**Visit note: roll-feed and belt-axis builder**

They build sheet-transfer lines and need a brushless servo motor for the belt-driven axes. Their present motors overheat when holding and are slow to reverse. We would make 2,500 a year.

**Duty**
- 60 N m held at stall, 146.9 N m peak, 7.5 kW at 2,000 rpm, top speed 3,500 rpm.
- Rotor inertia no more than 0.010 kg m².
- Cogging below 2 % of stall torque, because the belts show every ripple.
- The belt pulls 2.26 kN sideways at the middle of the shaft end at 1,000 rpm. Bearings must last 20,000 hours at that. Thrust is up to 0.97 kN, with no belt pull.
- Axes are horizontal and may coast without power.

**Fits**
- Machine face: IEC FF215, four 14.5 mm holes on 215 mm, 180 j6 pilot.
- Shaft end 38 k6 x 80 mm, 10 x 8 mm key, M12 end thread.
- Their drives: 460 V three-phase, 60 A crest continuous, 160 A crest peak. They read 1,024 sine and cosine periods a turn, single-turn absolute position and a thermal trip contact.
- Their cables carry M40 power and M23 17-pin plugs. These arrive from the machine side on some axes and from the side or rear on others.

**Room and handling**
- With plugs off and outlets facing the machine: 360 mm behind the mounting face, 210 mm wide, 280 mm high.
- 45 kg at most. Fitters hoist it level.

**Surroundings**
- Hall up to 40 °C, full of lint, so no fan. IP50 now. A wet-area version at IP66 must come later from the same machined parts.

**Cost**
Factory cost should stay under EUR 950.

**Our means**
We wind, assemble, turn, mill, grind and weld in house. Regular suppliers forge, mould plastics and rubber, cast by every usual method, stamp, extrude, sinter, laser-cut, bend tube, cut film, plate and paint.

---

**How thick a rotor**

I start with the torque, because it fixes the iron. A motor without a fan can hold about 25 kPa of shear on its rotor face. At 87 mm diameter and 203 mm length, 60 N m gives 60 / (2π × 0.0435² × 0.203) = 25 kPa. Other proportions give the same torque but miss the brief. A 105 mm rotor would need only 139 mm of length, yet inertia follows D⁴L and grows by 1.46, to about 0.012 kg m². A 75 mm rotor would need 273 mm, and those extra 70 mm take the motor past 360 mm. At 87 mm the cores give 0.0044, the magnets 0.0024, the shaft 0.0014 and the rest about 0.0003: 0.0085 kg m² in all.

The rotor has eight poles, with magnets bonded to flats on sintered steel cores. Eight poles and twelve teeth cog 24 times a turn, every 15 degrees. One long magnet per pole would pass all of that on. I use four short rings, each turned 3.75 degrees from the last, so their cogging cancels. I estimate under 1 % of stall torque. One core design serves all four rings, because its bore is round and two studs set the step.

At 3,500 rpm each 45 g magnet pulls outward with 0.045 × 0.0405 × 366.5² = 245 N. For a ring of eight, a 0.5 mm aramid band carries 8 × 245 / 2π over 25 mm², or 12 MPa. The air gap over the band is 1 mm.

**Getting copper into a whole ring**

Separate teeth would take more copper, but twelve pieces must then be joined into a round bore. With the cost aim in mind I stamp each sheet as one ring and wind the teeth with a needle through 4.5 mm slot mouths. The price is fill: only 47 % of the coil section is copper.

Each tooth carries 56 turns of 1.4 mm wire, with the four coils of a phase in parallel. I estimate 61 N m at 51 A crest when hot, and 392 V between lines at 3,500 rpm when cold. Both scale with turns. Below about 47 turns the drive's 60 A would not hold the stall torque; above about 65 the cold voltage would pass 460 V. At stall each coil carries 9 A rms through about 0.44 ohm when hot, so the copper loses 12 × 9² × 0.44 = 430 W.

That heat has no fan. The outside is about 0.25 m², and at 12 W/m²K and 70 K above the hall it sheds 210 W. The other half must leave through the flange. Potting the coils and shrinking the stack into aluminium shortens the path to both.

Liners and moulded end caps insulate the teeth. Behind the coils, three phase rings and a star ring lie in a moulded carrier. The coil ends are brazed in upright forks, then everything is potted.

**One bore, two spigots**

The housing has nearly the same section along 292 mm. A casting with one degree of draft would lose 5 mm a side over that length, and the stator needs a parallel bore. An extrusion gives the wall, the screw ribs and four corner channels for the mounting bolts in one cheap section. The wall is at least 6.5 mm round the stator, except at the blind threads of the lifting eyes.

The stack is 0.25 mm larger than its bore and goes in with the housing at 180 °C. Aluminium outgrows steel by about 11 millionths per kelvin, so at 110 °C 0.08 mm is left. That still holds about 2,000 N m. The grip ends near 150 °C.

The flange spigot and the rear shield spigot run in seats bored in the same chucking as the stator's, each with 0.02 mm of play. The shield sits inside the housing, so the cover carries no bearing load and can be thin. Shield and cover are pressure die-cast. The flange is gravity die-cast, because its ears are 17.8 mm thick and must be sound. Eight M6 screws on a 195 mm circle hold it: at 9 kN each and a friction of 0.15 they resist 8 × 9 × 0.15 × 97.5 = 1,050 N m, seven times peak torque.

**Belt pull and heat at the bearings**

The belt acts 40 mm ahead of the mounting face, and the bearing centres lie at 22 and 274 mm behind it. The front bearing takes 2.26 × 314 / 252 = 2.8 kN and the rear one 0.56 kN. A 6209 with 32.5 kN capacity gives (32.5 / 2.82)³ million turns, about 25,500 hours at 1,000 rpm. The rear 6206 is 62 mm outside and passes the 89 mm stator bore, so the whole rotor goes in from the front with its flange.

A warm aluminium seat lets go of a steel ring. A 5 mm steel retainer therefore clamps the front outer ring with at least 12 kN; at 0.15 on two faces that holds 3.6 kN sideways. It also takes rearward thrust. The rear ring floats on a wave spring, because the housing grows about 0.25 mm more than the shaft between the bearings. An O-ring keeps it from creeping round.

At the 38 mm shoulder the belt gives 17 MPa in bending and peak torque 14 MPa in shear; where the keyway leaves 33 mm, the shear is 21 MPa. Tripled for the shoulder, keyway and circlip groove, they combine to √(51² + 3 × 63²) = 120 MPa, against roughly 200 MPa that C45 endures in reversed bending. Plain C45 steel is ample, and the customer's shaft end sets the diameter.

**Leads that let the elbows turn**

Both connectors are bought right-angle elbows that swivel 180 degrees, set on the housing's flat top at the rear. Swung sideways, the power nose reaches 92.5 mm from the axis, no further than the flange. Three 6 mm² leads run from the potting through the shield to a ceramic terminal block, and three more bow slackly to the connector. Even the 51 A crest, held at standstill, stays below the block's 57 A; the 140 A peak exceeds it and may last only seconds; how long the belts need it has to be asked. Signal wires run through a clip on the far side. Three thermal switches in series, one on each phase, feed the trip contact. The encoder is a bought optical unit on the shaft tail.

**Putting it together**

The wound stator goes into the hot housing and is potted, and the shield follows. The magnets pull the rotor sideways, so a mandrel on its tail runs in the shield's 30 mm guide and four long pins lead the flange. The housing is at 60 °C for both spigots, since the shrink leaves its mouths slightly oval. Then come terminal block, encoder, connectors and cover. For service the cover's four screws open the terminals, the plugs and the encoder; a new encoder needs its zero set again. Bearings mean drawing the rotor, with the same mandrel and pins.

**Against the brief**

- Stall and peak torque, power and speed: to be tested. I estimate 51 A and 140 A crest against 60 and 160. Holding 60 N m depends on a mounting face that takes heat, and at the worst standstill angle one phase takes two thirds of the copper loss. That phase's temperature has still to be worked out, and the buyer asked whether his face can take 220 W in a 40 °C hall.
- Inertia: met, 0.0085 kg m² against 0.010.
- Cogging: to be tested; estimate under 1 %.
- Belt pull and life: met for fatigue, about 25,500 hours against 20,000; the life of the grease is to be tested.
- Thrust, 0.97 kN: met. Rearward it is under a tenth of the retainer's clamp; forward it goes into the flange's lip.
- Machine face, shaft end and encoder signals: met, with a 180 j6 pilot and four 14.5 mm holes on 215 mm; 38 k6 x 80 mm, key 10 x 8 mm, M12; 1,024 periods and single-turn absolute position.
- Plugs: met from the front and the rear. From the side only in part: the power elbow swings to one side and the feedback elbow to the other, so both cables can't arrive from the same side. Before release the power connector must be raised, within the 32 mm left below 280, and its base turned half a turn, so that its nose and plug swing over the feedback elbow and its plug. The model still has the connector unraised and its base unturned.
- Room: met, at 326 of 360 mm behind the face, 185 of 210 mm wide and 248 of 280 mm high.
- Mass: about 40 kg by estimate; to be weighed.
- Level hoisting: two M8 eyes stand diagonally across the centre of mass; to be tested.
- Lint and coasting: met; there is no fan and no brake.
- IP50: to be tested; at the shaft it rests on the bearing's own seal. IP66: to be tested; the seat for a 45 x 80 x 8 seal is already machined.
- Cost: not costed; parts and labour must be priced at 2,500 a year and held against EUR 950. The extrusion, whole-ring sheets, one core design and one phase-ring design serve it.

Some weak spots stay open. The stator's grip fades near 150 °C, with only the potting behind it; the housing's heat when the 155 °C switches trip must be found, and the stack pinned if it comes near. The rotor may stand a few hundredths of a millimetre off centre in a bad lot, so the cogging test must include such a motor. The carrier has about 0.5 mm of play round the caps until it is potted, so the brazing jig must centre it. The elbows must be swung aside to reach their front screws.

design.py (build123d, millimetres) builds the pieces and their assembly, and ends with product, the parts list, where each made piece names the folder of its shop programs. Its other words: bodies: what moves as one, the first standing still; joins: how the copies of a body hold; joints: a tree, each at 0 in the pose drawn; holds_by: the pair that keeps a setting, or hand, or load; stops: copies that meet at the end of a range; cables: drawn only; order: each copy with the way it comes from, and how far; show: about six seconds of the product at work; stands: false if it is held, hung or bolted down; mounted: what a wall, door or bench holds; in_place: wound, tied or threaded where it sits; carries: the load of its use; yearly: how many are made in a year; spec: the ratings, loads, sizes and flows of such a product; drives: what moves each axis; tools: tool points with their payload; tolerances: datums, sizes and fits that matter, by piece. Part 1 of 2:

FILE: design.py
"""Brushless servo motor, frame 215, stack 203.2: 60 N m at stall, 7.5 kW at 2000 rpm, 460 V.

The motor's own frame: z runs rearward along the shaft from the mounting face, y is up, x is the
lifting eye's side. Names that end in _AT are places on that z.
"""

import math

from build123d import *


STOCK, FLANGE_STOCK = 0.6, 1.2  # on the machined faces of a pressure and a gravity die casting
DRAFT = 2
SHUT_OFF = 4  # the draft where one die half shuts on the other
LEAD_IN = 0.5

# Flange, IEC 60072 FF215
FLANGE_SQUARE = 185
FLANGE_T = 17.8
EAR_R = 20
FLANGE_DRAFT = 1  # of its outline, from the rear side
FLANGE_BREAK = 0.4  # on the outline and the mounting holes, both sides
BOLT_CIRCLE = 215
BOLT_HOLE = 14.5
PILOT_D = 180  # j6
PILOT_H = 3.7
PILOT_INNER = 164
NOTCH_DEPTH = 8.5
NOTCH_FROM, NOTCH_TO = 22, 59  # along the edge, from its middle
NOTCH_R = 6
END_CORE = 6  # the cored lead of an end screw's hole
HUB_D = 100
STEP_D, STEP_AT = 126, 3
WEB_AT = 13
FLANGE_WALL = 4.8
FLANGE_RIB = 11
RIB_AT = -1.5
PAD_CIRCLE, PAD_L, PAD_W = 162, 34, 11
MOUTH_D = 85
SEAL_SEAT_D, SEAL_AT, SEAL_W = 80, 2, 8  # for the optional DIN 3760 seal 45 x 80 x 8, wholly over the shaft's land
SEAL_END_AT = SEAL_AT + SEAL_W
LIP_D = 77
SPIGOT_D, SPIGOT_INNER = 166, 155
SPIGOT_PLAY = 0.02  # JS6 / js6, at the flange and the rear shield: these two fits centre the rotor in the stator
SPIGOT_CORD, SPIGOT_GROOVE_D, SPIGOT_GROOVE_W, SPIGOT_GROOVE_AT = 2, 163, 2.8, 20.2
RETAINER_CIRCLE, RETAINER_T, RETAINER_D, RETAINER_BOSS, RETAINER_SINK = 100, 5, 116, 11, 11.2

# Housing
AXIS_HEIGHT = FLANGE_SQUARE / 2
HOUSING_END_AT = 309.5
HOUSING_L = HOUSING_END_AT - FLANGE_T
HALF = 91.5  # from the axis to a flat side
CHANNEL = 60  # from the axis to the walls of a corner channel
CHANNEL_FLOOR = 68
RIB_R, RIB_EDGE = 6, 42.5
SIDE_FLAT = 15
GROOVE = (83.5, 36)
EXTRUDED_BORE = 164
COAXIAL = 0.035  # the zone of both spigots' seats about the stator's, with which they are bored in one chucking
END_CIRCLE = 195  # end screws, one in each rib
FLANGE_SCREWS = [30, 60, 120, 150, 210, 240, 300, 330]
COVER_SCREWS = [30, 120, 210, 300]
SHIELD_SCREWS = [60, 150, 240, 330]
SHIELD_CIRCLE, SHIELD_POCKET = 189, 12
EYE_X, EYE_AT, EYE_TURN = 77.5, 61, 54
FAR_EYE_AT = 235  # diagonally across the centre of mass, so that the motor hangs level, 20 kg on each eye
EYES = [(EYE_X, EYE_AT), (-EYE_X, FAR_EYE_AT)]
EYE_OUTER, EYE_INNER, EYE_COLLAR, EYE_HEIGHT, EYE_SHANK = 30, 18, 16, 31, 12

# Threads. A _TAP is the thread's size, the depth tapped and the depth drilled.
PITCH = {3: 0.5, 4: 0.7, 5: 0.8, 6: 1, 8: 1.25, 12: 1.75}
CLEARANCE = {3: 3.4, 4: 4.5, 5: 5.5, 6: 6.6}
END_TAP = (6, 18, 21)
SHIELD_TAP = TAIL_TAP = (5, 11, 13.5)
RETAINER_TAP = (5, 12.5, 15)
EYE_TAP = (8, 14, 16)
POWER_TAP = (4, 9.2, 10.5)  # the two near the middle run through the wall, and their screws are sealed
FEEDBACK_TAP = (3, 7, 8.2)  # drilled flat, and blind
SHAFT_TAP = (12, 28, 34)

# Bearings: bore, outside, width, ball, number of balls
FRONT_BEARING = (45, 85, 19, 12, 10)  # 6209
REAR_BEARING = (30, 62, 16, 9.5, 9)  # 6206
FRONT_BEARING_AT, FRONT_SEAT_D = 12.5, FRONT_BEARING[1] - 0.02  # M6
COLLAR_AT = FRONT_BEARING_AT + FRONT_BEARING[2]
# The retainer dishes until its rim seats on the hub, and clamps the outer ring with 12 to 15 kN.
# When the hot seat has let go, that holds 3.6 kN across; the rated shaft load puts 2.8 kN there.
BEARING_PROUD = 0.2
HUB_END_AT = COLLAR_AT - BEARING_PROUD
REAR_BEARING_AT = 266
WAVE_AT = REAR_BEARING_AT + REAR_BEARING[2]
WAVE_OD, WAVE_ID, WAVE_T, WAVE_HIGH, WAVE_GAP = 62, 52.6, 0.7, 2.8, 6  # free: 63.5 across and 5.5 high; the gap in degrees
CLIP_GROOVE_D, CLIP_GROOVE_W, CLIP_T = 42.5, 1.85, 1.75  # DIN 471, 45

# Stator: twelve teeth
STACK_AT = 50
SHEET, SHEETS = 0.5, 406
STACK_L = SHEET * SHEETS
STACK_END_AT = STACK_AT + STACK_L
STATOR_D, STATOR_BORE = 168, 89
STATOR_SHRINK = 0.25  # into the housing at 180 C; at 110 C 0.08 is left, which holds 2000 N m, and the grip lasts to 150 C
TEETH = 12
TOOTH_ANGLE = 360 / TEETH
TOOTH_W, TOOTH_NECK, TOOTH_ROOT = 13, 48, 74.5  # width, and its ends from the axis
TIP_R, SLOT_MOUTH, SLOT_CORNER, SLOT_APEX = 46.5, 4.5, 0.5, 12
PEG_R, PEG_HOLE = 78.5, 3
LINER_T, LINER_OVER, LINER_LIP = 0.25, 1.5, 3.8  # a lip lies under each tooth tip, and ends short of the needle's way
LINER_BEND, LINER_APEX_BEND = SLOT_CORNER - LINER_T, SLOT_APEX - LINER_T
CAP_FLOOR, CAP_WALL, CAP_FOOT = 3.5, 2.2, 2
CAP_INNER, CAP_OUTER = (16, 9.5), (34, 15)  # the two walls: width, height
COIL_FROM, COIL_TO, COIL_CORNER = 49.5, 74, 2
WIRE, NEEDLE_GAP = 1.4, 4.4  # 1.5 over its enamel, laid by a needle of 3.8

# Star ring and phase rings behind the coils
CARRIER_AT = STACK_END_AT + CAP_OUTER[1]
CARRIER_T, CARRIER_D, CARRIER_SKIRT = 2, 161, 2.5
CARRIER_WINDOW = (9.5, 26)  # round the two forks of each coil
RING_T, RING_ID, RING_OD, RING_BEND, FILM_T, FILM_OVER = 1, 112, 128, 1, 0.5, 2
FILM_ID, FILM_OD = RING_ID - 2 * FILM_OVER, RING_OD + 2 * FILM_OVER
RING_PITCH = RING_T + FILM_T
RINGS_AT = CARRIER_AT + CARRIER_T
RINGS_END_AT = RINGS_AT + 4 * RING_PITCH - FILM_T
FORK_R, FORK_W, FORK_SLOT = 72, 5.5, WIRE + 0.1
PHASE_FORK_H, STAR_FORK_H = 7, 10  # their tips, where the tongs close, stand 7 or more from any plastic
TAIL_R, TAIL_ANGLE, TAIL_TOP_AT = FORK_R + RING_T / 2, 5, 281
TERMINAL_W, TERMINAL_R = 8, 68
POWER_LEAD, SIGNAL_LEAD = 4.4, 1  # 6 and 0.25 mm2, over their ETFE
LEAD_R, LEAD_FROM = TERMINAL_R + RING_T + POWER_LEAD / 2, 2  # a phase lead lies on its terminal from this height
PHASES = [240, 270, 300]  # the first tooth of U, V and W
LEAD_ANGLES = [a + TOOTH_ANGLE / 2 for a in PHASES]
SWITCH_D, SWITCH_H, SWITCH_R, SWITCH_TEETH = 9, 4, 55, [180, 210, 240]  # one on a coil of each phase
THERMAL_SOCKET, THERMAL_PLUG = (6.6, 7.8, 11.5), (4.6, 5.8, 14)
THERMAL_R, THERMAL_AT, THERMAL_FLOOR = 50, 279.5, 4
POTTING_FRONT = [(STATOR_BORE / 2, 41.5), (46.5, 37.3), (59, 37.3), (64.5, 33.3), (SPIGOT_D / 2, 33.3)]  # its mouth leads the rotor in
POTTING_END_AT, POTTING_END_D = 283.5, 155
LEAD_COLLAR_D, LEAD_COLLAR_AT = 9, 286.5

# Shaft
SHAFT_D, SHAFT_L = 38, 80  # k6, IEC 60072
KEY = (10, 8, 59)  # DIN 6885 A
KEYWAY_DEPTH, KEY_AT, KEY_ANGLE = 5, -46, 112
KEY_TIGHT = 0.03  # P9
COLLAR_D = 55
SEAL_LEAD_IN = (1.7, 3)  # across and along, DIN 3760
CORE_BORE, CORE_SHRINK = 50, 0.04  # the cores drop on at 200 C; each then holds 500 N m, at a hoop stress of 90 MPa
JOURNAL_OVER = 0.01  # k5
REAR_SHOULDER_D, NECK_D = 37, 24
TAIL_D, TAIL_AT, TAIL_END_AT, TAIL_PLAY = 12, 291, 309, 0.02
TAIL_FLAT, TAIL_FLAT_L = 5, 8  # drives the encoder's hub

# Rotor: eight poles in four rings
POLES, CORES, CORE_L = 8, 4, 50.8
CORE_D, CORE_FLAT = 83, 38
SKEW = 360 / math.lcm(POLES, TEETH) / CORES  # from ring to ring: their cogging cancels, to under 1 % of the stall torque
STUD_D, STUD_H, STUD_PLAY, STUD_TAPER, STUD_ANGLE = 4.8, 1.5, 0.2, 10, 180 / POLES
MAGNET_W, MAGNET_L, MAGNET_D = 28, 50.6, 86
BAND_T, BAND_OVER = 0.5, 3
BALANCE_T, BALANCE_CIRCLE, BALANCE_HOLE, BALANCE_HOLES = 6, 68, 5, 12
BALANCE_BORE = CORE_BORE + 0.1  # slides along the cores' seat, and is bonded
ROTOR_END_AT = STACK_AT + CORES * CORE_L
CORE_SEAT_END_AT = ROTOR_END_AT + BALANCE_T + 1

# Rear shield, inside the housing
SHIELD_D, SHIELD_PLAY, SHIELD_RIM_INNER = 168.4, SPIGOT_PLAY, 160
SHIELD_AT = 282  # the face of its ears, from which its heights count
SHIELD_HUB, SHIELD_RIM, SHIELD_WEB, SHIELD_BACK, ENCODER_SEAT, EARTH_SEAT = -17.5, -6, 3, 7, 8, 12
SHIELD_FLOOR = round(WAVE_AT + WAVE_HIGH - SHIELD_AT, 1)
SHIELD_SEAT_AT = SHIELD_AT + SHIELD_RIM - 1
SHIELD_HUB_D, SHIELD_FLOAT = 74, 0.02
GUIDE_D = 30  # H8, for the mandrel that leads the rotor in
CREEP_CORD, CREEP_GROOVE_D, CREEP_GROOVE_W, CREEP_GROOVE = 1.5, 64.5, 2, -9  # an O-ring keeps the floating outer ring from creeping
SHIELD_EAR_W = 11
SHIELD_RIB_W, SHIELD_RIB_H = 3.5, 4
WINDOW_W, THERMAL_WINDOW = 13, 14
WAY_NOTCH = (-41, 33, 58)  # open to the rim under both connectors: its sides and its floor
EARTH_HOLE, EARTH_TURN, EARTH_BOSS, EARTH_CORE = (-34, 44), 25, 11, 3.6
LUG_T, LUG_BARREL, LUG_L = 1, 6.6, 19
LOCK_WASHER = (5.1, 9.2, 1.2)  # DIN 127 B, M5

# On the shield's back: the terminal block at the power connector's side, the signal wires' clip at the other
BLOCK_X, BLOCK_Y = 54.5, -4
BLOCK_PITCH, BLOCK_L, BLOCK_W, BLOCK_BODY, BLOCK_H = 14, 41, 25, 11, 19
CLAMP_D, CLAMP_BORE, CLAMP_L, CLAMP_HEIGHT, CLAMP_SCREWS, CLAMP_HEAD = 7.3, 5, 19, 6.2, 12, 6.2
WIRE_CLIP_X, WIRE_CLIP_Y = -56, 14
WIRE_CLIP_BORE, WIRE_CLIP_CUSHION, WIRE_CLIP_BAND, WIRE_CLIP_W, WIRE_CLIP_ARM = 4, 1.5, 0.8, 12, 11
WIRE_CLIP_R = WIRE_CLIP_BORE / 2 + WIRE_CLIP_CUSHION + WIRE_CLIP_BAND

# Encoder
ENCODER_AT, ENCODER_TURN = SHIELD_AT + ENCODER_SEAT, 90
ENCODER_CIRCLE, ENCODER_BOSS = 92, 8
ENCODER_D, ENCODER_FRONT, ENCODER_BOARD, ENCODER_BACK = 50, 3.3, 20, 30  # the last three from its seat
ENCODER_HUB_D, ENCODER_HUB_FLOOR = 18, 3
SPRING_PLATE_T, SPRING_PLATE_W = 0.3, 22
BOARD_T = 1.6
SOCKET, SOCKET_R = (11.6, 7, 6.2), 18.5  # two rows of four, so that the plug passes the feedback sleeve

# Rear cover
GASKET_T, GASKET_GAP = 1.5, 1  # free, and squeezed by a third when the cover's four feet seat
GASKET_EDGE, FOOT_EDGE = 91, 91.5  # from the axis, at each screw
COVER_AT = HOUSING_END_AT + GASKET_GAP
COVER_RIM, COVER_LOBE, COVER_SEAT = 2, 5, 6.5
COVER_H, COVER_WALL, COVER_LIP, COVER_LIP_D = 14.9, 2.8, 3, SHIELD_D - 0.6
COVER_DOME = [(88, COVER_RIM), (46, 9), (40, COVER_H)]
LABEL, LABEL_AT = (35, 20), 276
NAMEPLATE = (56, 40)
FOIL_T, FOIL_R = 0.2, 3

# Connectors. Heights are above the housing's top, lengths from the swivel's axis.
CONNECTORS_AT = 284
POWER = dict(x=19.5, turn=15, plate=40, plate_t=6, holes=32, tap=POWER_TAP, way=22.2, seal=28, collar=35, collar_h=19, bore=25,
             upright=37, barrel=38, height=43, shoulder=49, thread=40, pitch=1.5, mouth=73, face=61, swing=-1,
             lead_bend=24, lead_drop=11, lead_back=4, bunch=0.38, spread=0.5)
FEEDBACK = dict(x=-31, turn=0, plate=28, plate_t=4, holes=22.6, tap=FEEDBACK_TAP, way=15.2, seal=18, collar=22, collar_h=12, bore=14,
                upright=24, barrel=25, height=30.5, shoulder=25, thread=23, pitch=1, mouth=41, face=33, swing=1,
                lead_bend=9, lead_drop=12, lead_back=2.8, bunch=0.35, spread=0.6)
CONNECTOR_CORD, LID_SEAM = 1.5, 0.4
SLEEVE_WALL, SLEEVE_PLAY, SLEEVE_PROUD = 1.5, 0.2, 0.8
POWER_PINS = [(6, 6), (6, -6), (-6, 6), (-6, -6)]
BRAKE_PINS = [(12, 0), (-12, 0), (0, 12), (0, -12)]

MOTOR = Plane((0, 0, AXIS_HEIGHT), x_dir=(0, -1, 0), z_dir=(-1, 0, 0)).location
FLIP = Rot(0, 180, 0)
ON_BASE = (Align.CENTER, Align.CENTER, Align.MIN)


def polar(r, angle):
    return r * math.cos(math.radians(angle)), r * math.sin(math.radians(angle))


def swung(point, angle):
    """A corner (x, y) or (x, y, radius), turned about the axis."""
    x, y, _ = Vector(*point[:2]).rotate(Axis.Z, angle)
    return (round(x, 6), round(y, 6), *point[2:])


def ring_of(circle, angles):
    return [polar(circle / 2, a) for a in angles]


def outline(corners):
    """A sketch from corners (x, y) or (x, y, radius)."""
    area = sum(a[0] * b[1] - a[1] * b[0] for a, b in zip(corners, [*corners[1:], corners[0]]))
    with BuildSketch() as sketch:
        Polygon(*[c[:2] for c in corners[:: 1 if area > 0 else -1]], align=None)
        for x, y, radius in (c for c in corners if len(c) > 2):
            fillet(sketch.vertices().sort_by_distance((x, y, 0))[0], radius)
    return sketch.sketch


def section(corners):
    """Half a section, (r, z) or (r, z, radius), to revolve about z."""
    return Plane.XZ * outline(corners)


def lean(depth):
    return depth * math.tan(math.radians(DRAFT))


def tap_drill(d):
    return round(d - PITCH[d] + 0.01, 1)


def tapped(d, deep, drilled):
    """The room of a blind tapped hole, from z = 0 along +z."""
    with BuildPart() as hole:
        Cylinder(d / 2, deep, align=ON_BASE)
        Cylinder(tap_drill(d) / 2, drilled, align=ON_BASE)
    return hole.part


def housing_corners():
    """The extruded section: a flat top, three grooved sides, eight ribs and four corner channels."""
    rib = [(HALF, CHANNEL, RIB_R), (CHANNEL_FLOOR, CHANNEL, 3)]
    groove = [(HALF, SIDE_FLAT, 3), (*GROOVE, 1.5), (HALF, RIB_EDGE, 1)]
    corners = []
    for angle in (0, 90, 180, 270):
        half = rib if angle == 90 else groove + rib
        corners += [swung(c, angle) for c in [(x, -y, r) for x, y, r in half[::-1]] + half]
    return corners


def connector_holes(size):
    """A connector's screws on the housing's top, as (x, z) of the motor."""
    return [(size["x"] + i * size["holes"] / 2, CONNECTORS_AT + j * size["holes"] / 2) for i in (-1, 1) for j in (-1, 1)]


def housing_bore():
    """(r, z) from the flange's end: spigot seat, stator seat with its shoulder, shield seat."""
    stack, seat = STACK_AT - FLANGE_T, SHIELD_SEAT_AT - FLANGE_T
    return [(SPIGOT_D / 2 + 0.7, 0), (SPIGOT_D / 2, 1.5), (SPIGOT_D / 2, stack), (STATOR_D / 2, stack), (STATOR_D / 2, seat - 2),
            (SHIELD_D / 2, seat), (SHIELD_D / 2, HOUSING_L - LEAD_IN), (SHIELD_D / 2 + LEAD_IN, HOUSING_L)]


def make_housing():
    pocket_floor = SHIELD_AT - FLANGE_T
    with BuildPart() as housing:
        extrude(outline(housing_corners()), amount=HOUSING_L)
        revolve(section([(0, 0), *housing_bore(), (0, HOUSING_L)]), Axis.Z, mode=Mode.SUBTRACT)
        # pockets for the rear shield's ears
        with BuildSketch(Plane.XY.offset(pocket_floor)):
            for angle in SHIELD_SCREWS:
                with Locations(polar(SHIELD_CIRCLE / 2 - 10, angle)):
                    SlotCenterToCenter(20, SHIELD_POCKET, rotation=angle)
        extrude(amount=HOUSING_L, mode=Mode.SUBTRACT)
        with Locations(*ring_of(END_CIRCLE, FLANGE_SCREWS)):
            add(tapped(*END_TAP), mode=Mode.SUBTRACT)
        with Locations(*[Pos(x, y, HOUSING_L) * FLIP for x, y in ring_of(END_CIRCLE, COVER_SCREWS)]):
            add(tapped(*END_TAP), mode=Mode.SUBTRACT)
        with Locations(*[Pos(x, y, pocket_floor) * FLIP for x, y in ring_of(SHIELD_CIRCLE, SHIELD_SCREWS)]):
            add(tapped(*SHIELD_TAP), mode=Mode.SUBTRACT)
        with Locations(*[Location((x, CHANNEL, z - FLANGE_T), (90, 0, 0)) for x, z in EYES]):
            add(tapped(*EYE_TAP), mode=Mode.SUBTRACT)
        # lead ways and screw holes under the connectors
        for size in (POWER, FEEDBACK):
            with Locations(Location((size["x"], HALF, CONNECTORS_AT - FLANGE_T), (90, 0, 0))):
                Cylinder(size["way"] / 2, HALF / 3, align=ON_BASE, mode=Mode.SUBTRACT)
            for x, z in connector_holes(size):
                with Locations(Location((x, HALF, z - FLANGE_T), (90, 0, 0))):
                    add(tapped(*size["tap"]), mode=Mode.SUBTRACT)
    return housing.part


DIAGONALS = [45, 135, 225, 315]


def notch_corners():
    """The floor of the notch round the screw at 30 degrees, open to the flange's edge."""
    screw, edge = Vector(*polar(END_CIRCLE / 2, FLANGE_SCREWS[0])), FLANGE_SQUARE / 2
    walls = []
    for start, side in ((Vector(edge, NOTCH_FROM), 1), (Vector(edge, NOTCH_TO), -1)):
        reach = screw - start
        walls.append((start, reach.normalized().rotate(Axis.Z, side * math.degrees(math.asin(NOTCH_R / reach.length)))))
    (a, u), (b, v) = walls
    apex = a + u * ((b - a).cross(v).Z / u.cross(v).Z)
    return [tuple(a - u * 6)[:2], (apex.X, apex.Y, NOTCH_R), tuple(b - v * 6)[:2]]


def notch_floors():
    """All eight, two beside each ear."""
    notch = notch_corners()
    return [outline([swung(c, angle) for c in corners]) for corners in (notch, [(x, -y, *r) for x, y, *r in notch]) for angle in (0, 90, 180, 270)]


def flange_casting():
    face, top, back, end = -FLANGE_STOCK, -PILOT_H - FLANGE_STOCK, FLANGE_T + FLANGE_STOCK, HUB_END_AT + FLANGE_STOCK
    hub, step, pilot, spigot = HUB_D / 2, STEP_D / 2, PILOT_D / 2 + FLANGE_STOCK, SPIGOT_D / 2 + FLANGE_STOCK
    mouth, seat, lip, bore = (d / 2 - FLANGE_STOCK for d in (MOUTH_D, SEAL_SEAT_D, LIP_D, FRONT_BEARING[1]))
    mouth_floor, seat_floor, bore_floor, hollow = SEAL_AT - FLANGE_STOCK, SEAL_END_AT - FLANGE_STOCK, FRONT_BEARING_AT + FLANGE_STOCK, STEP_AT + FLANGE_WALL
    with BuildPart() as casting:
        with BuildSketch(Plane.XY.offset(back)):
            RectangleRounded(FLANGE_SQUARE, FLANGE_SQUARE, EAR_R)
        extrude(amount=face - back, taper=FLANGE_DRAFT)
        Cylinder(PILOT_D / 2 - 1, 4 * FLANGE_T, mode=Mode.SUBTRACT)
        # pilot ring, web, step, hub and spigot
        revolve(section([
            (pilot, top), (pilot + lean(PILOT_H), face), (pilot + lean(PILOT_H), back), (spigot + lean(end - back), back, 1.5), (spigot, end),
            (SPIGOT_INNER / 2, end), (SPIGOT_INNER / 2 - 2 * lean(end - back), FLANGE_T, 1.5),
            (step - FLANGE_WALL + 2 * lean(FLANGE_T - hollow), FLANGE_T, 3), (step - FLANGE_WALL, hollow, 1.5), (hub, hollow, 1.5),
            (hub - lean(end - hollow), end), (bore, end), (bore - lean(end - bore_floor), bore_floor, 1.5), (lip, bore_floor), (lip, seat_floor),
            (seat, mouth_floor), (mouth - lean(mouth_floor - top), mouth_floor, 1.5), (mouth, top), (hub, top), (hub + 2 * lean(STEP_AT - top), STEP_AT, 1.5),
            (step, STEP_AT, 2), (step + 2 * lean(WEB_AT - STEP_AT), WEB_AT, 2),
            (PILOT_INNER / 2 - 1.5 * lean(WEB_AT - top), WEB_AT, 2), (PILOT_INNER / 2, top)]), Axis.Z)
        # four ribs, each with an ejector pad at the pilot ring
        with BuildSketch(Plane.XY.offset(RIB_AT)):
            with PolarLocations(PAD_CIRCLE / 2, 4, DIAGONALS[0]):
                SlotOverall(PAD_L, PAD_W, rotation=90)
        extrude(amount=WEB_AT - RIB_AT + 1, taper=-DRAFT)
        for inner, outer, down_to in ((hub - 3, step, STEP_AT + 1), (step - 2, PILOT_INNER / 2, WEB_AT + 1)):
            with BuildSketch(Plane.XY.offset(RIB_AT)):
                with PolarLocations((inner + outer) / 2, 4, DIAGONALS[0]):
                    Rectangle(outer - inner, FLANGE_RIB)
            extrude(amount=down_to - RIB_AT, taper=-DRAFT)
        # bosses for the retainer's screws
        with BuildSketch(Plane.XY.offset(end)):
            with PolarLocations(RETAINER_CIRCLE / 2 + 3, 4, DIAGONALS[0]):
                SlotCenterToCenter(6, RETAINER_BOSS)
        extrude(amount=hollow - 0.5 - end, taper=-DRAFT)
        # notches for the heads of the eight end screws
        for floor in notch_floors():
            extrude(Pos(0, 0, NOTCH_DEPTH) * floor, amount=face - NOTCH_DEPTH, taper=-DRAFT, mode=Mode.SUBTRACT)
        with BuildSketch(Plane.XY.offset(face)):
            with Locations(*ring_of(BOLT_CIRCLE, DIAGONALS)):
                Circle(BOLT_HOLE / 2 - FLANGE_STOCK)
        extrude(amount=back - face, taper=DRAFT, mode=Mode.SUBTRACT)
        with BuildSketch(Plane.XY.offset(NOTCH_DEPTH)):
            with Locations(*ring_of(END_CIRCLE, FLANGE_SCREWS)):
                Circle(END_CORE / 2)
        extrude(amount=back - NOTCH_DEPTH, taper=DRAFT, mode=Mode.SUBTRACT)
    return casting.part


def make_flange():
    far, pilot, spigot, bore, seat, lip = FLANGE_SQUARE, PILOT_D / 2, (SPIGOT_D - SPIGOT_PLAY) / 2, FRONT_SEAT_D / 2, SEAL_SEAT_D / 2, LIP_D / 2
    top, end, groove, mouth = -PILOT_H, HUB_END_AT, SPIGOT_GROOVE_AT, MOUTH_D / 2
    with BuildPart() as flange:
        add(flange_casting())
        # what the lathe leaves: mounting face and pilot, spigot with its O-ring groove, bearing and seal seats
        revolve(section([
            (mouth + LEAD_IN, top), (pilot - LEAD_IN, top), (pilot, top + LEAD_IN), (pilot, 0), (far, 0), (far, FLANGE_T), (spigot, FLANGE_T),
            (spigot, groove), (SPIGOT_GROOVE_D / 2, groove), (SPIGOT_GROOVE_D / 2, groove + SPIGOT_GROOVE_W), (spigot, groove + SPIGOT_GROOVE_W),
            (spigot, end - LEAD_IN), (spigot - LEAD_IN, end), (bore + LEAD_IN, end), (bore, end - LEAD_IN), (bore, FRONT_BEARING_AT),
            (lip, FRONT_BEARING_AT), (lip, SEAL_END_AT), (seat, SEAL_END_AT), (seat, SEAL_AT + LEAD_IN), (seat + LEAD_IN, SEAL_AT),
            (mouth, SEAL_AT), (mouth, top + LEAD_IN)]), Axis.Z, mode=Mode.INTERSECT)
        with Locations(*ring_of(BOLT_CIRCLE, DIAGONALS)):
            Hole(BOLT_HOLE / 2)
        # the edges that a hand meets: outline, notches and mounting holes, on the mounting face and the rear face
        faces = flange.faces().filter_by(Plane.XY).sort_by(SortBy.AREA)
        for level in (0, FLANGE_T):
            face = faces.filter_by(lambda f: math.isclose(f.center().Z, level, abs_tol=0.01))[-1]
            mouths = face.edges().filter_by(GeomType.CIRCLE).filter_by(lambda e: math.isclose(e.radius, BOLT_HOLE / 2))
            chamfer(face.outer_wire().edges() + mouths, FLANGE_BREAK)
        with Locations(*ring_of(END_CIRCLE, FLANGE_SCREWS)):
            Hole(CLEARANCE[6] / 2)
        with Locations(*[Pos(x, y, end) * FLIP for x, y in ring_of(RETAINER_CIRCLE, DIAGONALS)]):
            add(tapped(*RETAINER_TAP), mode=Mode.SUBTRACT)
    return flange.part


def make_retainer():
    """Clamps the front bearing's outer ring against the flange's lip"""
    with BuildPart() as retainer:
        Cylinder(RETAINER_D / 2, RETAINER_T, align=ON_BASE)
        Hole(LIP_D / 2)
        with Locations(*[(x, y, RETAINER_T) for x, y in ring_of(RETAINER_CIRCLE, DIAGONALS)]):
            CounterSinkHole(CLEARANCE[5] / 2, RETAINER_SINK / 2, counter_sink_angle=90)
    return retainer.part


ENCODER_HOLES = ring_of(ENCODER_CIRCLE, [ENCODER_TURN, ENCODER_TURN + 180])
BLOCK_HOLES = [(BLOCK_X + side * BLOCK_PITCH / 2, BLOCK_Y) for side in (-1, 1)]
WIRE_CLIP_HOLE = (WIRE_CLIP_X - WIRE_CLIP_ARM, WIRE_CLIP_Y)


def way_notch():
    """Lets the connectors' leads in behind the shield, and the shield out past them."""
    left, right, floor = WAY_NOTCH
    front = SHIELD_RIM - STOCK
    with BuildPart() as notch:
        extrude(Pos(0, 0, front) * outline([(left, floor, 6), (right, floor, 6), (right, HALF), (left, HALF)]), amount=SHIELD_BACK - front, taper=-SHUT_OFF)
    return notch.part


def shield_casting():
    """Carries the rear bearing and the encoder; the face of its four ears is z = 0"""
    front, ear, hub_front, floor = SHIELD_RIM - STOCK, -STOCK, SHIELD_HUB - STOCK, SHIELD_FLOOR - STOCK
    rim, inner, hub, bore = SHIELD_D / 2 + STOCK, SHIELD_RIM_INNER / 2, SHIELD_HUB_D / 2, REAR_BEARING[1] / 2 - STOCK
    clear, web, back, guide = SHIELD_D / 2 - 1, SHIELD_WEB, SHIELD_BACK, GUIDE_D / 2 - STOCK
    with BuildPart() as casting:
        revolve(section([
            (rim, front), (rim + lean(ear - front), ear), (clear, ear), (clear - lean(back - ear), back, 1.5),
            (guide, back), (guide - 2 * lean(back - floor), floor), (bore - lean(floor - hub_front), floor, 1), (bore, hub_front),
            (hub - lean(web - hub_front), hub_front), (hub, web, 2), (inner - 2 * lean(web - front), web, 1.5), (inner, front)]), Axis.Z)
        # four ears, each with a rib from the hub
        with BuildSketch(Plane.XY.offset(ear)):
            with PolarLocations(SHIELD_CIRCLE / 2 - 4, 4, SHIELD_SCREWS[0]):
                SlotCenterToCenter(8, SHIELD_EAR_W)
        extrude(amount=back - ear, taper=DRAFT)
        with BuildSketch(Plane.XY.offset(back - 1)):
            with PolarLocations((hub + inner) / 2 - 1, 4, SHIELD_SCREWS[0]):
                SlotOverall(inner - hub + 4, SHIELD_RIB_W)
        extrude(amount=SHIELD_RIB_H + 1, taper=2 * DRAFT)
        # seats for the encoder's tabs and the terminal block, bosses for the earth screw and the wire clip
        with BuildSketch(Plane.XY.offset(ENCODER_SEAT)):
            with Locations(*ENCODER_HOLES):
                Circle(ENCODER_BOSS / 2)
            with Locations((BLOCK_X, BLOCK_Y)):
                RectangleRounded(BLOCK_L - 4, BLOCK_W - 10, 3)
        extrude(amount=web + 1 - ENCODER_SEAT, taper=-2 * DRAFT)
        with BuildSketch(Plane.XY.offset(EARTH_SEAT)):
            with Locations(EARTH_HOLE, WIRE_CLIP_HOLE):
                Circle(EARTH_BOSS / 2)
        extrude(amount=web + 1 - EARTH_SEAT, taper=-DRAFT)
        with BuildSketch(Plane.XY.offset(EARTH_SEAT)):
            with Locations(EARTH_HOLE, WIRE_CLIP_HOLE):
                Circle(EARTH_CORE / 2)
        extrude(amount=web + 2 - EARTH_SEAT, taper=DRAFT, mode=Mode.SUBTRACT)
        # windows for the winding's three leads and the thermal switches' socket
        with BuildSketch(Plane.XY.offset(web)):
            SlotArc(Edge.make_circle(LEAD_R, start_angle=LEAD_ANGLES[0], end_angle=LEAD_ANGLES[-1]), WINDOW_W)
            with Locations(polar(THERMAL_R, SWITCH_TEETH[1])):
                Circle(THERMAL_WINDOW / 2)
        extrude(amount=back - web, taper=-2 * DRAFT, mode=Mode.SUBTRACT)
        add(way_notch(), mode=Mode.SUBTRACT)
    return casting.part


def make_shield():
    spigot, bore, guide = (SHIELD_D - SHIELD_PLAY) / 2, (REAR_BEARING[1] + SHIELD_FLOAT) / 2, GUIDE_D / 2
    middle, far, ahead = SHIELD_HUB_D / 2 + 10, SHIELD_CIRCLE, 2 * SHIELD_HUB
    with BuildPart() as shield:
        add(shield_casting())
        # the mandrel's guide, bearing seat, spigot and the ears' faces, turned in one chucking
        revolve(section([
            (0, ENCODER_SEAT), (guide, ENCODER_SEAT), (guide, SHIELD_FLOOR + LEAD_IN), (guide + LEAD_IN, SHIELD_FLOOR),
            (bore, SHIELD_FLOOR), (bore, SHIELD_HUB + LEAD_IN), (bore + LEAD_IN, SHIELD_HUB), (middle, SHIELD_HUB), (middle, SHIELD_RIM),
            (spigot - LEAD_IN, SHIELD_RIM), (spigot, SHIELD_RIM + LEAD_IN), (spigot, 0), (far, 0), (far, ahead), (0, ahead)]), Axis.Z, mode=Mode.SUBTRACT)
        with Locations((0, 0, CREEP_GROOVE)):
            Cylinder(CREEP_GROOVE_D / 2, CREEP_GROOVE_W, align=ON_BASE, mode=Mode.SUBTRACT)
        for d, holes in ((CLEARANCE[5], ring_of(SHIELD_CIRCLE, SHIELD_SCREWS)), (3, ENCODER_HOLES + BLOCK_HOLES), (5, [EARTH_HOLE, WIRE_CLIP_HOLE])):
            with Locations(*holes):
                Hole(d / 2)
    return shield.part


def screw_ribs(edge):
    """The housing's section beyond "edge" at the cover's four screws."""
    with BuildSketch() as ribs:
        with PolarLocations(edge + 15, 4, COVER_SCREWS[0]):
            Rectangle(30, 54)
        add(outline(housing_corners()), mode=Mode.INTERSECT)
    return ribs.sketch


def make_cover():
    """From its gasket face rearward: a thin rim, a lobe on each of the housing's ribs, and a shallow dome over the encoder."""
    (foot, _), (knee, knee_h), (crown, _) = COVER_DOME
    lip = COVER_LIP_D / 2
    lobe = [(GROOVE[0] - 6, GROOVE[1] + 2, 4), (HALF - 0.3, RIB_EDGE + 0.3, 1.5), (HALF - 0.3, CHANNEL - 0.3, RIB_R), (HALF - 19, CHANNEL - 0.3, 8)]
    with BuildPart() as cover:
        extrude(outline(housing_corners()), amount=COVER_RIM)
        extrude(screw_ribs(FOOT_EDGE), amount=GASKET_GAP, dir=(0, 0, -1))  # bare feet, which also earth the cover
        revolve(section([(0, -COVER_LIP), (lip - lean(COVER_LIP), -COVER_LIP), (lip, 0), (foot, 0), (foot, COVER_RIM),
                         (knee, knee_h, 6), (crown, COVER_H, 5), (0, COVER_H)]), Axis.Z)
        with BuildPart(mode=Mode.PRIVATE) as pair:
            extrude(Pos(0, 0, COVER_RIM) * outline(lobe), amount=COVER_LOBE - COVER_RIM, taper=2 * DRAFT)
            fillet(pair.faces().sort_by(Axis.Z)[-1].edges(), 0.8)
            mirror(about=Plane.XZ)
        with PolarLocations(0, 4):
            add(pair.part)
        with BuildSketch(Plane.XY.offset(COVER_LOBE)):
            with Locations(*ring_of(END_CIRCLE, COVER_SCREWS)):
                Circle(5.3)
        extrude(amount=COVER_SEAT - COVER_LOBE, taper=2 * DRAFT)
        revolve(section([(0, -COVER_LIP), (lip - COVER_WALL, -COVER_LIP), (lip - COVER_WALL - 0.4, 0.4, 1.5), (knee - 1.3, knee_h - COVER_WALL + 0.2, 6),
                         (crown - 1.2, COVER_H - COVER_WALL, 2.5), (0, COVER_H - COVER_WALL)]), Axis.Z, mode=Mode.SUBTRACT)
        with BuildSketch():
            with Locations(*ring_of(END_CIRCLE, COVER_SCREWS)):
                Circle(CLEARANCE[6] / 2)
        extrude(amount=COVER_SEAT, taper=-DRAFT, mode=Mode.SUBTRACT)
        with Locations(*ring_of(END_CIRCLE, COVER_SCREWS)):
            Hole(CLEARANCE[6] / 2)
    return cover.part


def make_gasket():
    """Closed-cell silicone sponge; it runs inside the screws, so their holes are outside the seal."""
    with BuildPart() as gasket:
        with BuildSketch():
            add(outline(housing_corners()))
            Circle(SHIELD_D / 2, mode=Mode.SUBTRACT)
            with PolarLocations(GASKET_EDGE + 15, 4, COVER_SCREWS[0]):
                Rectangle(30, 54, mode=Mode.SUBTRACT)
        extrude(amount=GASKET_T)
    return gasket.part


def foil(size):
    with BuildPart() as label:
        with BuildSketch():
            RectangleRounded(*size, FOIL_R)
        extrude(amount=FOIL_T)
    return label.part


def make_label():
    """The hot-surface warning."""
    return foil(LABEL)


def make_nameplate():
    return foil(NAMEPLATE)


def shaft_steps():
    """(diameter, from, to) along the shaft, from its drive end."""
    return [(SHAFT_D + JOURNAL_OVER, -SHAFT_L, 0), (FRONT_BEARING[0] + JOURNAL_OVER, 0, COLLAR_AT), (COLLAR_D, COLLAR_AT, STACK_AT - BALANCE_T),
            (CORE_BORE + CORE_SHRINK, STACK_AT - BALANCE_T, CORE_SEAT_END_AT), (REAR_SHOULDER_D, CORE_SEAT_END_AT, REAR_BEARING_AT),
            (REAR_BEARING[0] + JOURNAL_OVER, REAR_BEARING_AT, WAVE_AT + 1), (NECK_D, WAVE_AT + 1, TAIL_AT), (TAIL_D - TAIL_PLAY, TAIL_AT, TAIL_END_AT)]


def shaft_chamfer(start):
    """Across and along, on the step that starts there; the one at the shoulder leads the seal's lip onto its land."""
    return SEAL_LEAD_IN if start == 0 else (LEAD_IN, LEAD_IN)


def make_shaft():
    steps, corners = shaft_steps(), []
    for before, (d, start, end), after in zip([(0,), *steps], steps, [*steps[1:], (0,)]):
        across, along = shaft_chamfer(start)
        corners += [(d / 2 - across, start), (d / 2, start + along)] if d > before[0] else [(d / 2, start)]
        corners += [(d / 2, end - LEAD_IN), (d / 2 - LEAD_IN, end)] if d > after[0] else [(d / 2, end)]
    with BuildPart() as shaft:
        revolve(section([(0, -SHAFT_L), *corners, (0, TAIL_END_AT)]), Axis.Z)
        with BuildSketch(Plane.XY.offset(FRONT_BEARING_AT)):
            Circle(COLLAR_D / 2)
            Circle(CLIP_GROOVE_D / 2, mode=Mode.SUBTRACT)
        extrude(amount=-CLIP_GROOVE_W, mode=Mode.SUBTRACT)
        with BuildSketch(Plane.YZ.offset(SHAFT_D / 2 - KEYWAY_DEPTH)):
            with Locations((0, KEY_AT)):
                SlotOverall(KEY[2], KEY[0] - KEY_TIGHT, rotation=90)
        extrude(amount=KEY[1], mode=Mode.SUBTRACT)
        with Locations((TAIL_FLAT, 0, TAIL_END_AT)):
            Box(TAIL_D, TAIL_D, TAIL_FLAT_L, align=(Align.MIN, Align.CENTER, Align.MAX), mode=Mode.SUBTRACT)
        with Locations((0, 0, -SHAFT_L)):
            add(tapped(*SHAFT_TAP), mode=Mode.SUBTRACT)
            Cone(SHAFT_TAP[0] / 2 + 1.5, SHAFT_TAP[0] / 2 - 1, 2.5 * math.sqrt(3), align=ON_BASE, mode=Mode.SUBTRACT)  # DIN 332 D centre without its relief
        with Locations(Pos(0, 0, TAIL_END_AT) * FLIP):
            add(tapped(*TAIL_TAP), mode=Mode.SUBTRACT)
            Cone(TAIL_TAP[0] / 2 + 0.5, TAIL_TAP[0] / 2 - 0.5, math.sqrt(3), align=ON_BASE, mode=Mode.SUBTRACT)
    return shaft.part


def core_section():
    """A seat with two low ledges for each magnet."""
    with BuildSketch() as flat:
        Circle(CORE_D / 2)
        with PolarLocations(CORE_FLAT + 5, POLES):
            RectangleRounded(10, MAGNET_W + 0.8, 0.3, mode=Mode.SUBTRACT)
    return flat.sketch


def make_core(bore=CORE_BORE):
    """Its two studs enter the next core's dimples, which lie one step of the skew behind them."""
    with BuildPart() as core:
        extrude(core_section(), amount=CORE_L)
        Hole(bore / 2)
        with Locations(Pos(), Pos(0, 0, CORE_L) * FLIP):
            Cone(CORE_BORE / 2 + LEAD_IN, CORE_BORE / 2, LEAD_IN, align=ON_BASE, mode=Mode.SUBTRACT)
        with BuildSketch(Plane.XY.offset(CORE_L)):
            with PolarLocations(BALANCE_CIRCLE / 2, 2, STUD_ANGLE):
                Circle(STUD_D / 2)
        extrude(amount=STUD_H, taper=STUD_TAPER)
        with BuildSketch():
            with PolarLocations(BALANCE_CIRCLE / 2, 2, STUD_ANGLE - SKEW):
                Circle((STUD_D + STUD_PLAY) / 2)
        extrude(amount=STUD_H + STUD_PLAY, taper=STUD_TAPER, mode=Mode.SUBTRACT)
    return core.part


CORE_TURNS = [(k - (CORES - 1) / 2) * SKEW for k in range(CORES)]
MAGNET_TURNS = [(k, turn + pole * 360 / POLES) for k, turn in enumerate(CORE_TURNS) for pole in range(POLES)]


def make_magnet():
    """Flat underneath, round on top; its origin is on the rotor's axis."""
    with BuildPart() as magnet:
        with BuildSketch():
            Circle(MAGNET_D / 2)
            with Locations((CORE_FLAT + 5, 0)):
                Rectangle(10, MAGNET_W, mode=Mode.INTERSECT)
        extrude(amount=MAGNET_L / 2, both=True)
    return magnet.part


def make_band():
    with BuildPart() as band:
        with BuildSketch():
            Circle(MAGNET_D / 2 + BAND_T)
            Circle(MAGNET_D / 2, mode=Mode.SUBTRACT)
        extrude(amount=CORES * CORE_L + 2 * BAND_OVER)
    return band.part


def make_balance_ring():
    """Closes the magnet rows; its holes take balancing putty, and the last core's studs."""
    with BuildPart() as ring:
        Cylinder(MAGNET_D / 2, BALANCE_T, align=ON_BASE)
        Hole(BALANCE_BORE / 2)
        chamfer(ring.edges().filter_by(GeomType.CIRCLE), LEAD_IN)
        with PolarLocations(BALANCE_CIRCLE / 2, BALANCE_HOLES):
            Hole(BALANCE_HOLE / 2)
    return ring.part


def slot_corners():
    """One slot, about +x; its mouth reaches into the bore."""
    half = TOOTH_ANGLE / 2
    side = [(STATOR_BORE / 2 - 2, SLOT_MOUTH / 2), (TIP_R, SLOT_MOUTH / 2, 0.3),
            swung((TOOTH_NECK, -TOOTH_W / 2, 0.3), half), swung((TOOTH_ROOT, -TOOTH_W / 2, SLOT_CORNER), half)]
    return [(x, -y, *r) for x, y, *r in side] + [(TOOTH_ROOT / math.cos(math.radians(half)), 0, SLOT_APEX)] + side[::-1]


def make_lamination():
    with BuildPart() as lamination:
        with BuildSketch():
            Circle((STATOR_D + STATOR_SHRINK) / 2)
            Circle(STATOR_BORE / 2, mode=Mode.SUBTRACT)
            with PolarLocations(0, TEETH, TOOTH_ANGLE / 2):
                add(outline(slot_corners()), mode=Mode.SUBTRACT)
            with PolarLocations(PEG_R, TEETH):
                Circle(PEG_HOLE / 2, mode=Mode.SUBTRACT)  # for the stacking pins, and later the caps' pegs
        extrude(amount=SHEET)
    return lamination.part


def tip_slope():
    """In radians, from a tooth's side to the underside of its tip."""
    x, y = swung((TIP_R, -SLOT_MOUTH / 2), TOOTH_ANGLE / 2)
    return math.atan2(y - TOOTH_W / 2, TOOTH_NECK - x)


def liner_side(inset):
    """One face of the slot liner, inset from the iron: from a lip's end over the slot's floor to the other's."""
    half, slope, side, bend = TOOTH_ANGLE / 2, tip_slope(), -TOOTH_W / 2 - inset, LINER_BEND + LINER_T - inset
    lip = Vector(TOOTH_NECK, -TOOTH_W / 2) + Vector(-LINER_LIP, -inset).rotate(Axis.Z, math.degrees(slope))
    leg = [swung(c, half) for c in ((lip.X, lip.Y), (TOOTH_NECK + inset * math.tan(slope / 2), side, bend), (TOOTH_ROOT - inset, side, bend))]
    apex = ((TOOTH_ROOT - inset) / math.cos(math.radians(half)), 0, LINER_APEX_BEND + LINER_T - inset)
    return [(x, -y, *r) for x, y, *r in leg] + [apex] + leg[::-1]


def make_liner():
    """Springy film, pinched to go in; it opens against the slot's walls."""
    with BuildPart() as liner:
        extrude(outline(liner_side(0) + liner_side(LINER_T)[::-1]), amount=STACK_L + 2 * LINER_OVER)
    return liner.part


def make_tooth_cap():
    """Lies on the end of the tooth at +x: a saddle for the wire between two walls, and a foot with a peg."""
    inner, outer, wing = TOOTH_NECK - CAP_WALL / 2, TOOTH_ROOT + CAP_WALL / 2, CAP_INNER[0] / 2
    tip = [(TOOTH_NECK - CAP_WALL, wing), (TOOTH_NECK - (wing - TOOTH_W / 2) / math.tan(tip_slope()), wing), (TOOTH_NECK, TOOTH_W / 2)]
    with BuildPart() as cap:
        # the inner wall follows the tooth's tip, so that the liners' lips lap it
        extrude(outline([(x, -y) for x, y in tip] + tip[::-1]), amount=CAP_INNER[1], taper=1)
        fillet(cap.edges().group_by(Axis.Z)[1], 0.5)
        with BuildSketch(Plane.YZ.offset(inner)) as saddle:
            Trapezoid(TOOTH_W, CAP_FLOOR, 90 - DRAFT, align=(Align.CENTER, Align.MIN))
            fillet(saddle.vertices().group_by(Axis.Y)[-1], COIL_CORNER)
        extrude(amount=outer - inner)
        with BuildSketch():
            with Locations((outer, 0)):
                RectangleRounded(CAP_WALL, CAP_OUTER[0], 0.6)
        extrude(amount=CAP_OUTER[1], taper=1)
        with BuildSketch():
            with Locations(((outer + PEG_R + 3) / 2, 0)):
                RectangleRounded(PEG_R + 3 - outer, 9, 0.6)
        extrude(amount=CAP_FOOT, taper=1)
        with BuildSketch():
            with Locations((PEG_R, 0)):
                Circle(PEG_HOLE / 2 - 0.1)
        extrude(amount=-3, taper=DRAFT)
        with BuildSketch():
            with Locations(((inner + outer) / 2, 0)):
                RectangleRounded(outer - inner - 2 * CAP_WALL, TOOTH_W - 2 * CAP_WALL, 1)
        extrude(amount=CAP_FLOOR - CAP_FOOT, taper=DRAFT, mode=Mode.SUBTRACT)
    return cap.part


COIL_AT = STACK_AT + STACK_L / 2
COIL_WINDOW = (TOOTH_W + 2 * LINER_T, STACK_L + 2 * CAP_FLOOR)


def coil_build(r):
    """The winding's thickness at r from the axis: it grows toward the yoke and leaves the needle its gap."""
    half = math.radians(TOOTH_ANGLE / 2)
    return r * math.tan(half) - NEEDLE_GAP / 2 / math.cos(half) - COIL_WINDOW[0] / 2


def coil_outside():
    """The winding round the tooth at +x. Both ends rise to the rings' forks."""
    build = coil_build(COIL_FROM)
    with BuildPart() as coil:
        with BuildSketch(Plane.YZ.offset(COIL_FROM)):
            RectangleRounded(COIL_WINDOW[0] + 2 * build, COIL_WINDOW[1] + 2 * build, COIL_CORNER + build)
        extrude(amount=COIL_TO - COIL_FROM, taper=-TOOTH_ANGLE / 2)
        with BuildSketch(Plane.XY.offset(COIL_WINDOW[1] / 2 + 2)):
            with Locations(*ring_of(2 * TAIL_R, [-TAIL_ANGLE, TAIL_ANGLE])):
                Circle(WIRE / 2)
        extrude(amount=TAIL_TOP_AT - COIL_AT - COIL_WINDOW[1] / 2 - 2)
    return coil.part


def make_coil():
    """56 turns, where 80 would lie in perfect layers: 47 % of its section is copper, and 32 % of the slot's. The four of a phase lie in parallel."""
    with BuildPart() as coil:
        add(coil_outside())
        with BuildSketch(Plane.YZ):
            RectangleRounded(*COIL_WINDOW, COIL_CORNER)
        extrude(amount=STATOR_D / 2, mode=Mode.SUBTRACT)
    return coil.part


TOOTH_ANGLES = [k * TOOTH_ANGLE for k in range(TEETH)]
STAR_FORKS = [a + TAIL_ANGLE for a in TOOTH_ANGLES]
PHASE_FORKS = [a - TAIL_ANGLE for a in TOOTH_ANGLES[::3]]


def make_carrier():
    """Rests on the rear caps' outer walls, centred by its skirt; its lip centres the films, and the coils' ends rise free through its windows."""
    lip, rim, lip_h = FILM_ID / 2 - 0.2, CARRIER_D / 2, RINGS_END_AT - CARRIER_AT
    with BuildPart() as carrier:
        revolve(section([
            (lip - 1.8, 0), (rim - 1.8, 0, 0.3), (rim - 1.8 + lean(CARRIER_SKIRT), -CARRIER_SKIRT), (rim - lean(CARRIER_SKIRT), -CARRIER_SKIRT), (rim, 0),
            (rim, CARRIER_T), (lip, CARRIER_T, 0.2), (lip - lean(lip_h - CARRIER_T), lip_h), (lip - 1.8 + lean(lip_h), lip_h)]), Axis.Z)
        with BuildSketch():
            with PolarLocations(FILM_OD / 2 + CARRIER_WINDOW[0] / 2, TEETH):
                RectangleRounded(*CARRIER_WINDOW, 2)
        extrude(amount=CARRIER_T, taper=-DRAFT, mode=Mode.SUBTRACT)
    return carrier.part


def fork_slots(forks):
    """Open outward and upward, so that a coil's end is laid in from the side."""
    with BuildSketch() as slots:
        for angle in forks:
            with Locations(polar(FORK_R + 8, angle)):
                SlotOverall(21, FORK_SLOT, rotation=angle)
    return slots.sketch


def ring_flat(tongues):
    """A copper ring with its tongues, each as (angle, width, the radius where it ends)."""
    with BuildSketch() as flat:
        Circle(RING_OD / 2)
        for angle, width, end in tongues:
            Rectangle(end, width, rotation=angle, align=(Align.MIN, Align.CENTER))
        Circle(RING_ID / 2, mode=Mode.SUBTRACT)
    return flat.sketch


def ring_uprights(forks, terminal):
    """(angle, width, inside radius) of what is bent up: a fork for each coil end, and the phase lead's terminal between two teeth."""
    return [(angle, FORK_W, FORK_R) for angle in forks] + [(TOOTH_ANGLE / 2, TERMINAL_W, TERMINAL_R)] * terminal

def copper_ring(forks, height, terminal):
    uprights = ring_uprights(forks, terminal)
    with BuildPart() as ring:
        extrude(ring_flat([(angle, width, r - 2 * RING_BEND) for angle, width, r in uprights]), amount=RING_T)
        for angle, width, r in uprights:
            bent = [(r - 2 * RING_BEND, 0), (r + RING_T, 0, RING_BEND + RING_T), (r + RING_T, height), (r, height), (r, RING_T, RING_BEND), (r - 2 * RING_BEND, RING_T)]
            extrude(Rot(0, 0, angle) * section(bent), amount=width / 2, both=True)
        extrude(fork_slots(forks), amount=height, mode=Mode.SUBTRACT)
    return ring.part


def make_phase_ring():
    """Its lead is brazed to the terminal before the ring is laid in."""
    return copper_ring(PHASE_FORKS, PHASE_FORK_H, terminal=True)


def make_star_ring():
    return copper_ring(STAR_FORKS, STAR_FORK_H, terminal=False)


def make_ring_film():
    with BuildPart() as film:
        Cylinder(FILM_OD / 2, FILM_T, align=ON_BASE)
        Hole(FILM_ID / 2)
    return film.part


def make_thermal_switch():
    """A button in its insulating cap; it lies flat on a coil's end turns."""
    with BuildPart() as switch:
        Cylinder(SWITCH_D / 2, SWITCH_H, align=ON_BASE)
        chamfer(switch.edges().sort_by(Axis.Z)[-1], 0.5)
    return switch.part


def make_thermal_plug():
    deep, width, length = THERMAL_PLUG
    with BuildPart() as plug:
        Box(deep, width, length, align=ON_BASE)
        with Locations((deep / 2, 0)):
            Box(1, 2, length, align=ON_BASE)  # key
    return plug.part


def make_thermal_socket():
    with BuildPart() as socket:
        Box(*THERMAL_SOCKET, align=ON_BASE)
        with Locations((0, 0, THERMAL_FLOOR)):
            add(make_thermal_plug(), mode=Mode.SUBTRACT)
    return socket.part


COIL_PLACES = [Rot(0, 0, a) * Pos(0, 0, COIL_AT) for a in TOOTH_ANGLES]
LINER_PLACES = [Rot(0, 0, a + TOOTH_ANGLE / 2) * Pos(0, 0, STACK_AT - LINER_OVER) for a in TOOTH_ANGLES]
CAP_PLACES = [Rot(0, 0, a) * end for end in (Pos(0, 0, STACK_AT) * Rot(180, 0, 0), Pos(0, 0, STACK_END_AT)) for a in TOOTH_ANGLES]
STAR_PLACE = Pos(0, 0, RINGS_AT)
FILM_PLACES = [Pos(0, 0, RINGS_AT + RING_T + k * RING_PITCH) for k in range(3)]
PHASE_PLACES = [Rot(0, 0, a) * Pos(0, 0, RINGS_AT + k * RING_PITCH) for k, a in enumerate(PHASES, 1)]
LEAD_PLACES = [place * Pos(*polar(LEAD_R, TOOTH_ANGLE / 2), LEAD_FROM) for place in PHASE_PLACES]
SWITCH_PLACES = [Rot(0, 0, a) * Pos(SWITCH_R, 0, STACK_END_AT + CAP_FLOOR + coil_build(SWITCH_R)) * Rot(0, -TOOTH_ANGLE / 2, 0) for a in SWITCH_TEETH]
THERMAL_PLACE = Rot(0, 0, SWITCH_TEETH[1]) * Pos(THERMAL_R, 0, THERMAL_AT)


def switch_wires():
    """The ends of the four wires that join the three switches in series to their socket."""
    first, middle, last = SWITCH_PLACES
    edge, level = SWITCH_D / 2, SWITCH_H / 2
    ends = [(THERMAL_PLACE * Pos(0, -1, 0), first * Pos(1 - edge, 0, SWITCH_H)), (first * Pos(0, edge, level), middle * Pos(0, -edge, level)),
            (middle * Pos(0, edge, level), last * Pos(0, -edge, level)), (last * Pos(1 - edge, 0, SWITCH_H), THERMAL_PLACE * Pos(0, 1, 0))]
    return [(a.position, b.position) for a, b in ends]


def make_potting():
    """Heat-conducting epoxy in the motor's frame, flush with the teeth."""
    bore, wall, rim, end = STATOR_BORE / 2, STATOR_D / 2, CARRIER_D / 2 + 1, POTTING_END_D / 2
    step, shelf = CARRIER_AT - CARRIER_SKIRT - 1, RINGS_AT + 1.5
    embedded = [(coil_outside(), COIL_PLACES), (make_tooth_cap(), CAP_PLACES), (make_liner(), LINER_PLACES), (make_carrier(), [Pos(0, 0, CARRIER_AT)]),
                (make_phase_ring(), PHASE_PLACES), (make_ring_film(), FILM_PLACES), (make_star_ring(), [STAR_PLACE]), (make_thermal_switch(), SWITCH_PLACES)]
    with BuildPart() as potting:
        revolve(section([*POTTING_FRONT, (SPIGOT_D / 2, STACK_AT), (bore, STACK_AT)]), Axis.Z)
        revolve(section([(bore, STACK_END_AT), (wall, STACK_END_AT), (wall, step), (rim + lean(shelf - step), step), (rim, shelf),
                         (end + lean(POTTING_END_AT - shelf), shelf), (end, POTTING_END_AT), (bore, POTTING_END_AT)]), Axis.Z)
        with BuildSketch(Plane.XY.offset(STACK_AT)):
            with PolarLocations(bore + 0.1, TEETH, TOOTH_ANGLE / 2):
                Rectangle(TOOTH_ROOT + 1 - bore, NEEDLE_GAP - 0.2, align=(Align.MIN, Align.CENTER))
        extrude(amount=STACK_L)
        # a collar round each phase lead, where it leaves with its insulation on
        with BuildSketch(Plane.XY.offset(POTTING_END_AT)):
            with Locations(*ring_of(2 * LEAD_R, LEAD_ANGLES)):
                Circle(LEAD_COLLAR_D / 2)
        extrude(amount=LEAD_COLLAR_AT - POTTING_END_AT, taper=2 * DRAFT)
        with Locations(*LEAD_PLACES):
            Cylinder(POWER_LEAD / 2 + 0.1, LEAD_COLLAR_AT - RINGS_AT, align=ON_BASE, mode=Mode.SUBTRACT)
        with Locations(THERMAL_PLACE):
            Box(*THERMAL_SOCKET, align=ON_BASE, mode=Mode.SUBTRACT)
        for a, b in switch_wires():
            with Locations(Plane((a + b) / 2, z_dir=b - a).location):
                Cylinder(SIGNAL_LEAD / 2 + 0.1, (b - a).length + 1, mode=Mode.SUBTRACT)
        add([place * piece for piece, places in embedded for place in places], mode=Mode.SUBTRACT, clean=False)
        add(potting.solids().sort_by(SortBy.VOLUME)[-1], mode=Mode.REPLACE)
    return potting.part


def bearing_ring(size, outer):
    bore, outside, width, ball, _ = size
    pitch, seat = (bore + outside) / 4, (outside if outer else bore) / 2
    land = pitch + (0.3 if outer else -0.3) * ball
    with BuildPart() as ring:
        revolve(section([(seat, 0, 1), (seat, width, 1), (land, width), (land, 0)]), Axis.Z)
        with Locations((0, 0, width / 2)):
            Torus(pitch, ball / 2 + 0.02, mode=Mode.SUBTRACT)
    return ring.part


def bearing_balls(size):
    bore, outside, width, ball, count = size
    pitch = (bore + outside) / 4
    with BuildPart() as balls:
        revolve(section([(pitch - 1.5, width / 2 - 1), (pitch + 1.5, width / 2 - 1), (pitch + 1.5, width / 2 + 1), (pitch - 1.5, width / 2 + 1)]), Axis.Z)
        with Locations((0, 0, width / 2)), PolarLocations(pitch, count, 180 / count):
            Sphere(ball / 2)
    return balls.part


def bearing_seal(size):
    bore, outside, _, ball, _ = size
    with BuildPart() as seal:
        with BuildSketch(Plane.XY.offset(0.4)):
            Circle((bore + outside) / 4 + 0.3 * ball)
            Circle((bore + outside) / 4 - 0.3 * ball + 0.05, mode=Mode.SUBTRACT)
        extrude(amount=1.5)
    return seal.part


def make_wave_spring():
    """Split, so that it clings in the shield's bore, behind the O-ring."""

    def wave(radius):
        rise = (WAVE_HIGH - WAVE_T) / 2
        angles = [WAVE_GAP / 2, *range(10, 360, 10), 360 - WAVE_GAP / 2]
        return Edge.make_spline([(*polar(radius, a), rise + rise * math.cos(math.radians(3 * a))) for a in angles])

    with BuildPart() as spring:
        extrude(Face.make_surface_from_curves(wave(WAVE_ID / 2), wave(WAVE_OD / 2)), amount=WAVE_T, dir=(0, 0, 1))
    return spring.part


def make_circlip():
    inner, back, lug, lug_w, gap = CLIP_GROOVE_D / 2, 4.7, 6.7, 5, 5.6
    across = (gap + lug_w) / 2
    with BuildPart() as clip:
        with BuildSketch():
            with Locations((0, 0.2 * back)):
                Circle(inner + 0.8 * back)
            with Locations((-across, -0.6 * inner), (across, -0.6 * inner)):
                Rectangle(lug_w, inner + lug, align=(Align.CENTER, Align.MAX))
            Circle(inner + lug, mode=Mode.INTERSECT)
            Circle(inner, mode=Mode.SUBTRACT)
            Rectangle(gap, inner + 2 * lug, align=(Align.CENTER, Align.MAX), mode=Mode.SUBTRACT)
            with Locations((-across, -inner - 3.5), (across, -inner - 3.5)):
                Circle(1.25, mode=Mode.SUBTRACT)
        extrude(amount=CLIP_T)
    return clip.part


def parallel_key(size):
    """On the keyway's floor, x = 0, along z."""
    width, height, length = size
    with BuildPart() as key:
        with BuildSketch(Plane.YZ):
            SlotOverall(length, width, rotation=90)
        extrude(amount=height)
        chamfer(key.faces().sort_by(Axis.X)[0].edges() + key.faces().sort_by(Axis.X)[-1].edges(), 0.5)
    return key.part


def o_ring(bore, cord):
    with BuildPart() as ring:
        Torus((bore + cord) / 2, cord / 2)
    return ring.part


def cap_screw(d, length):
    """ISO 4762."""
    head, key = {3: (5.5, 2.5), 4: (7, 3), 5: (8.5, 4), 6: (10, 5)}[d]
    edge = d / 12
    with BuildPart() as screw:
        revolve(section([(0, -length), (0.4 * d, -length), (d / 2, 0.1 * d - length), (d / 2, 0), (head / 2, 0), (head / 2, d - edge), (head / 2 - edge, d), (0, d)]), Axis.Z)
        with BuildSketch(Plane.XY.offset(d)):
            RegularPolygon(key / 2, 6, major_radius=False)
        extrude(amount=-0.55 * d, mode=Mode.SUBTRACT)
    return screw.part
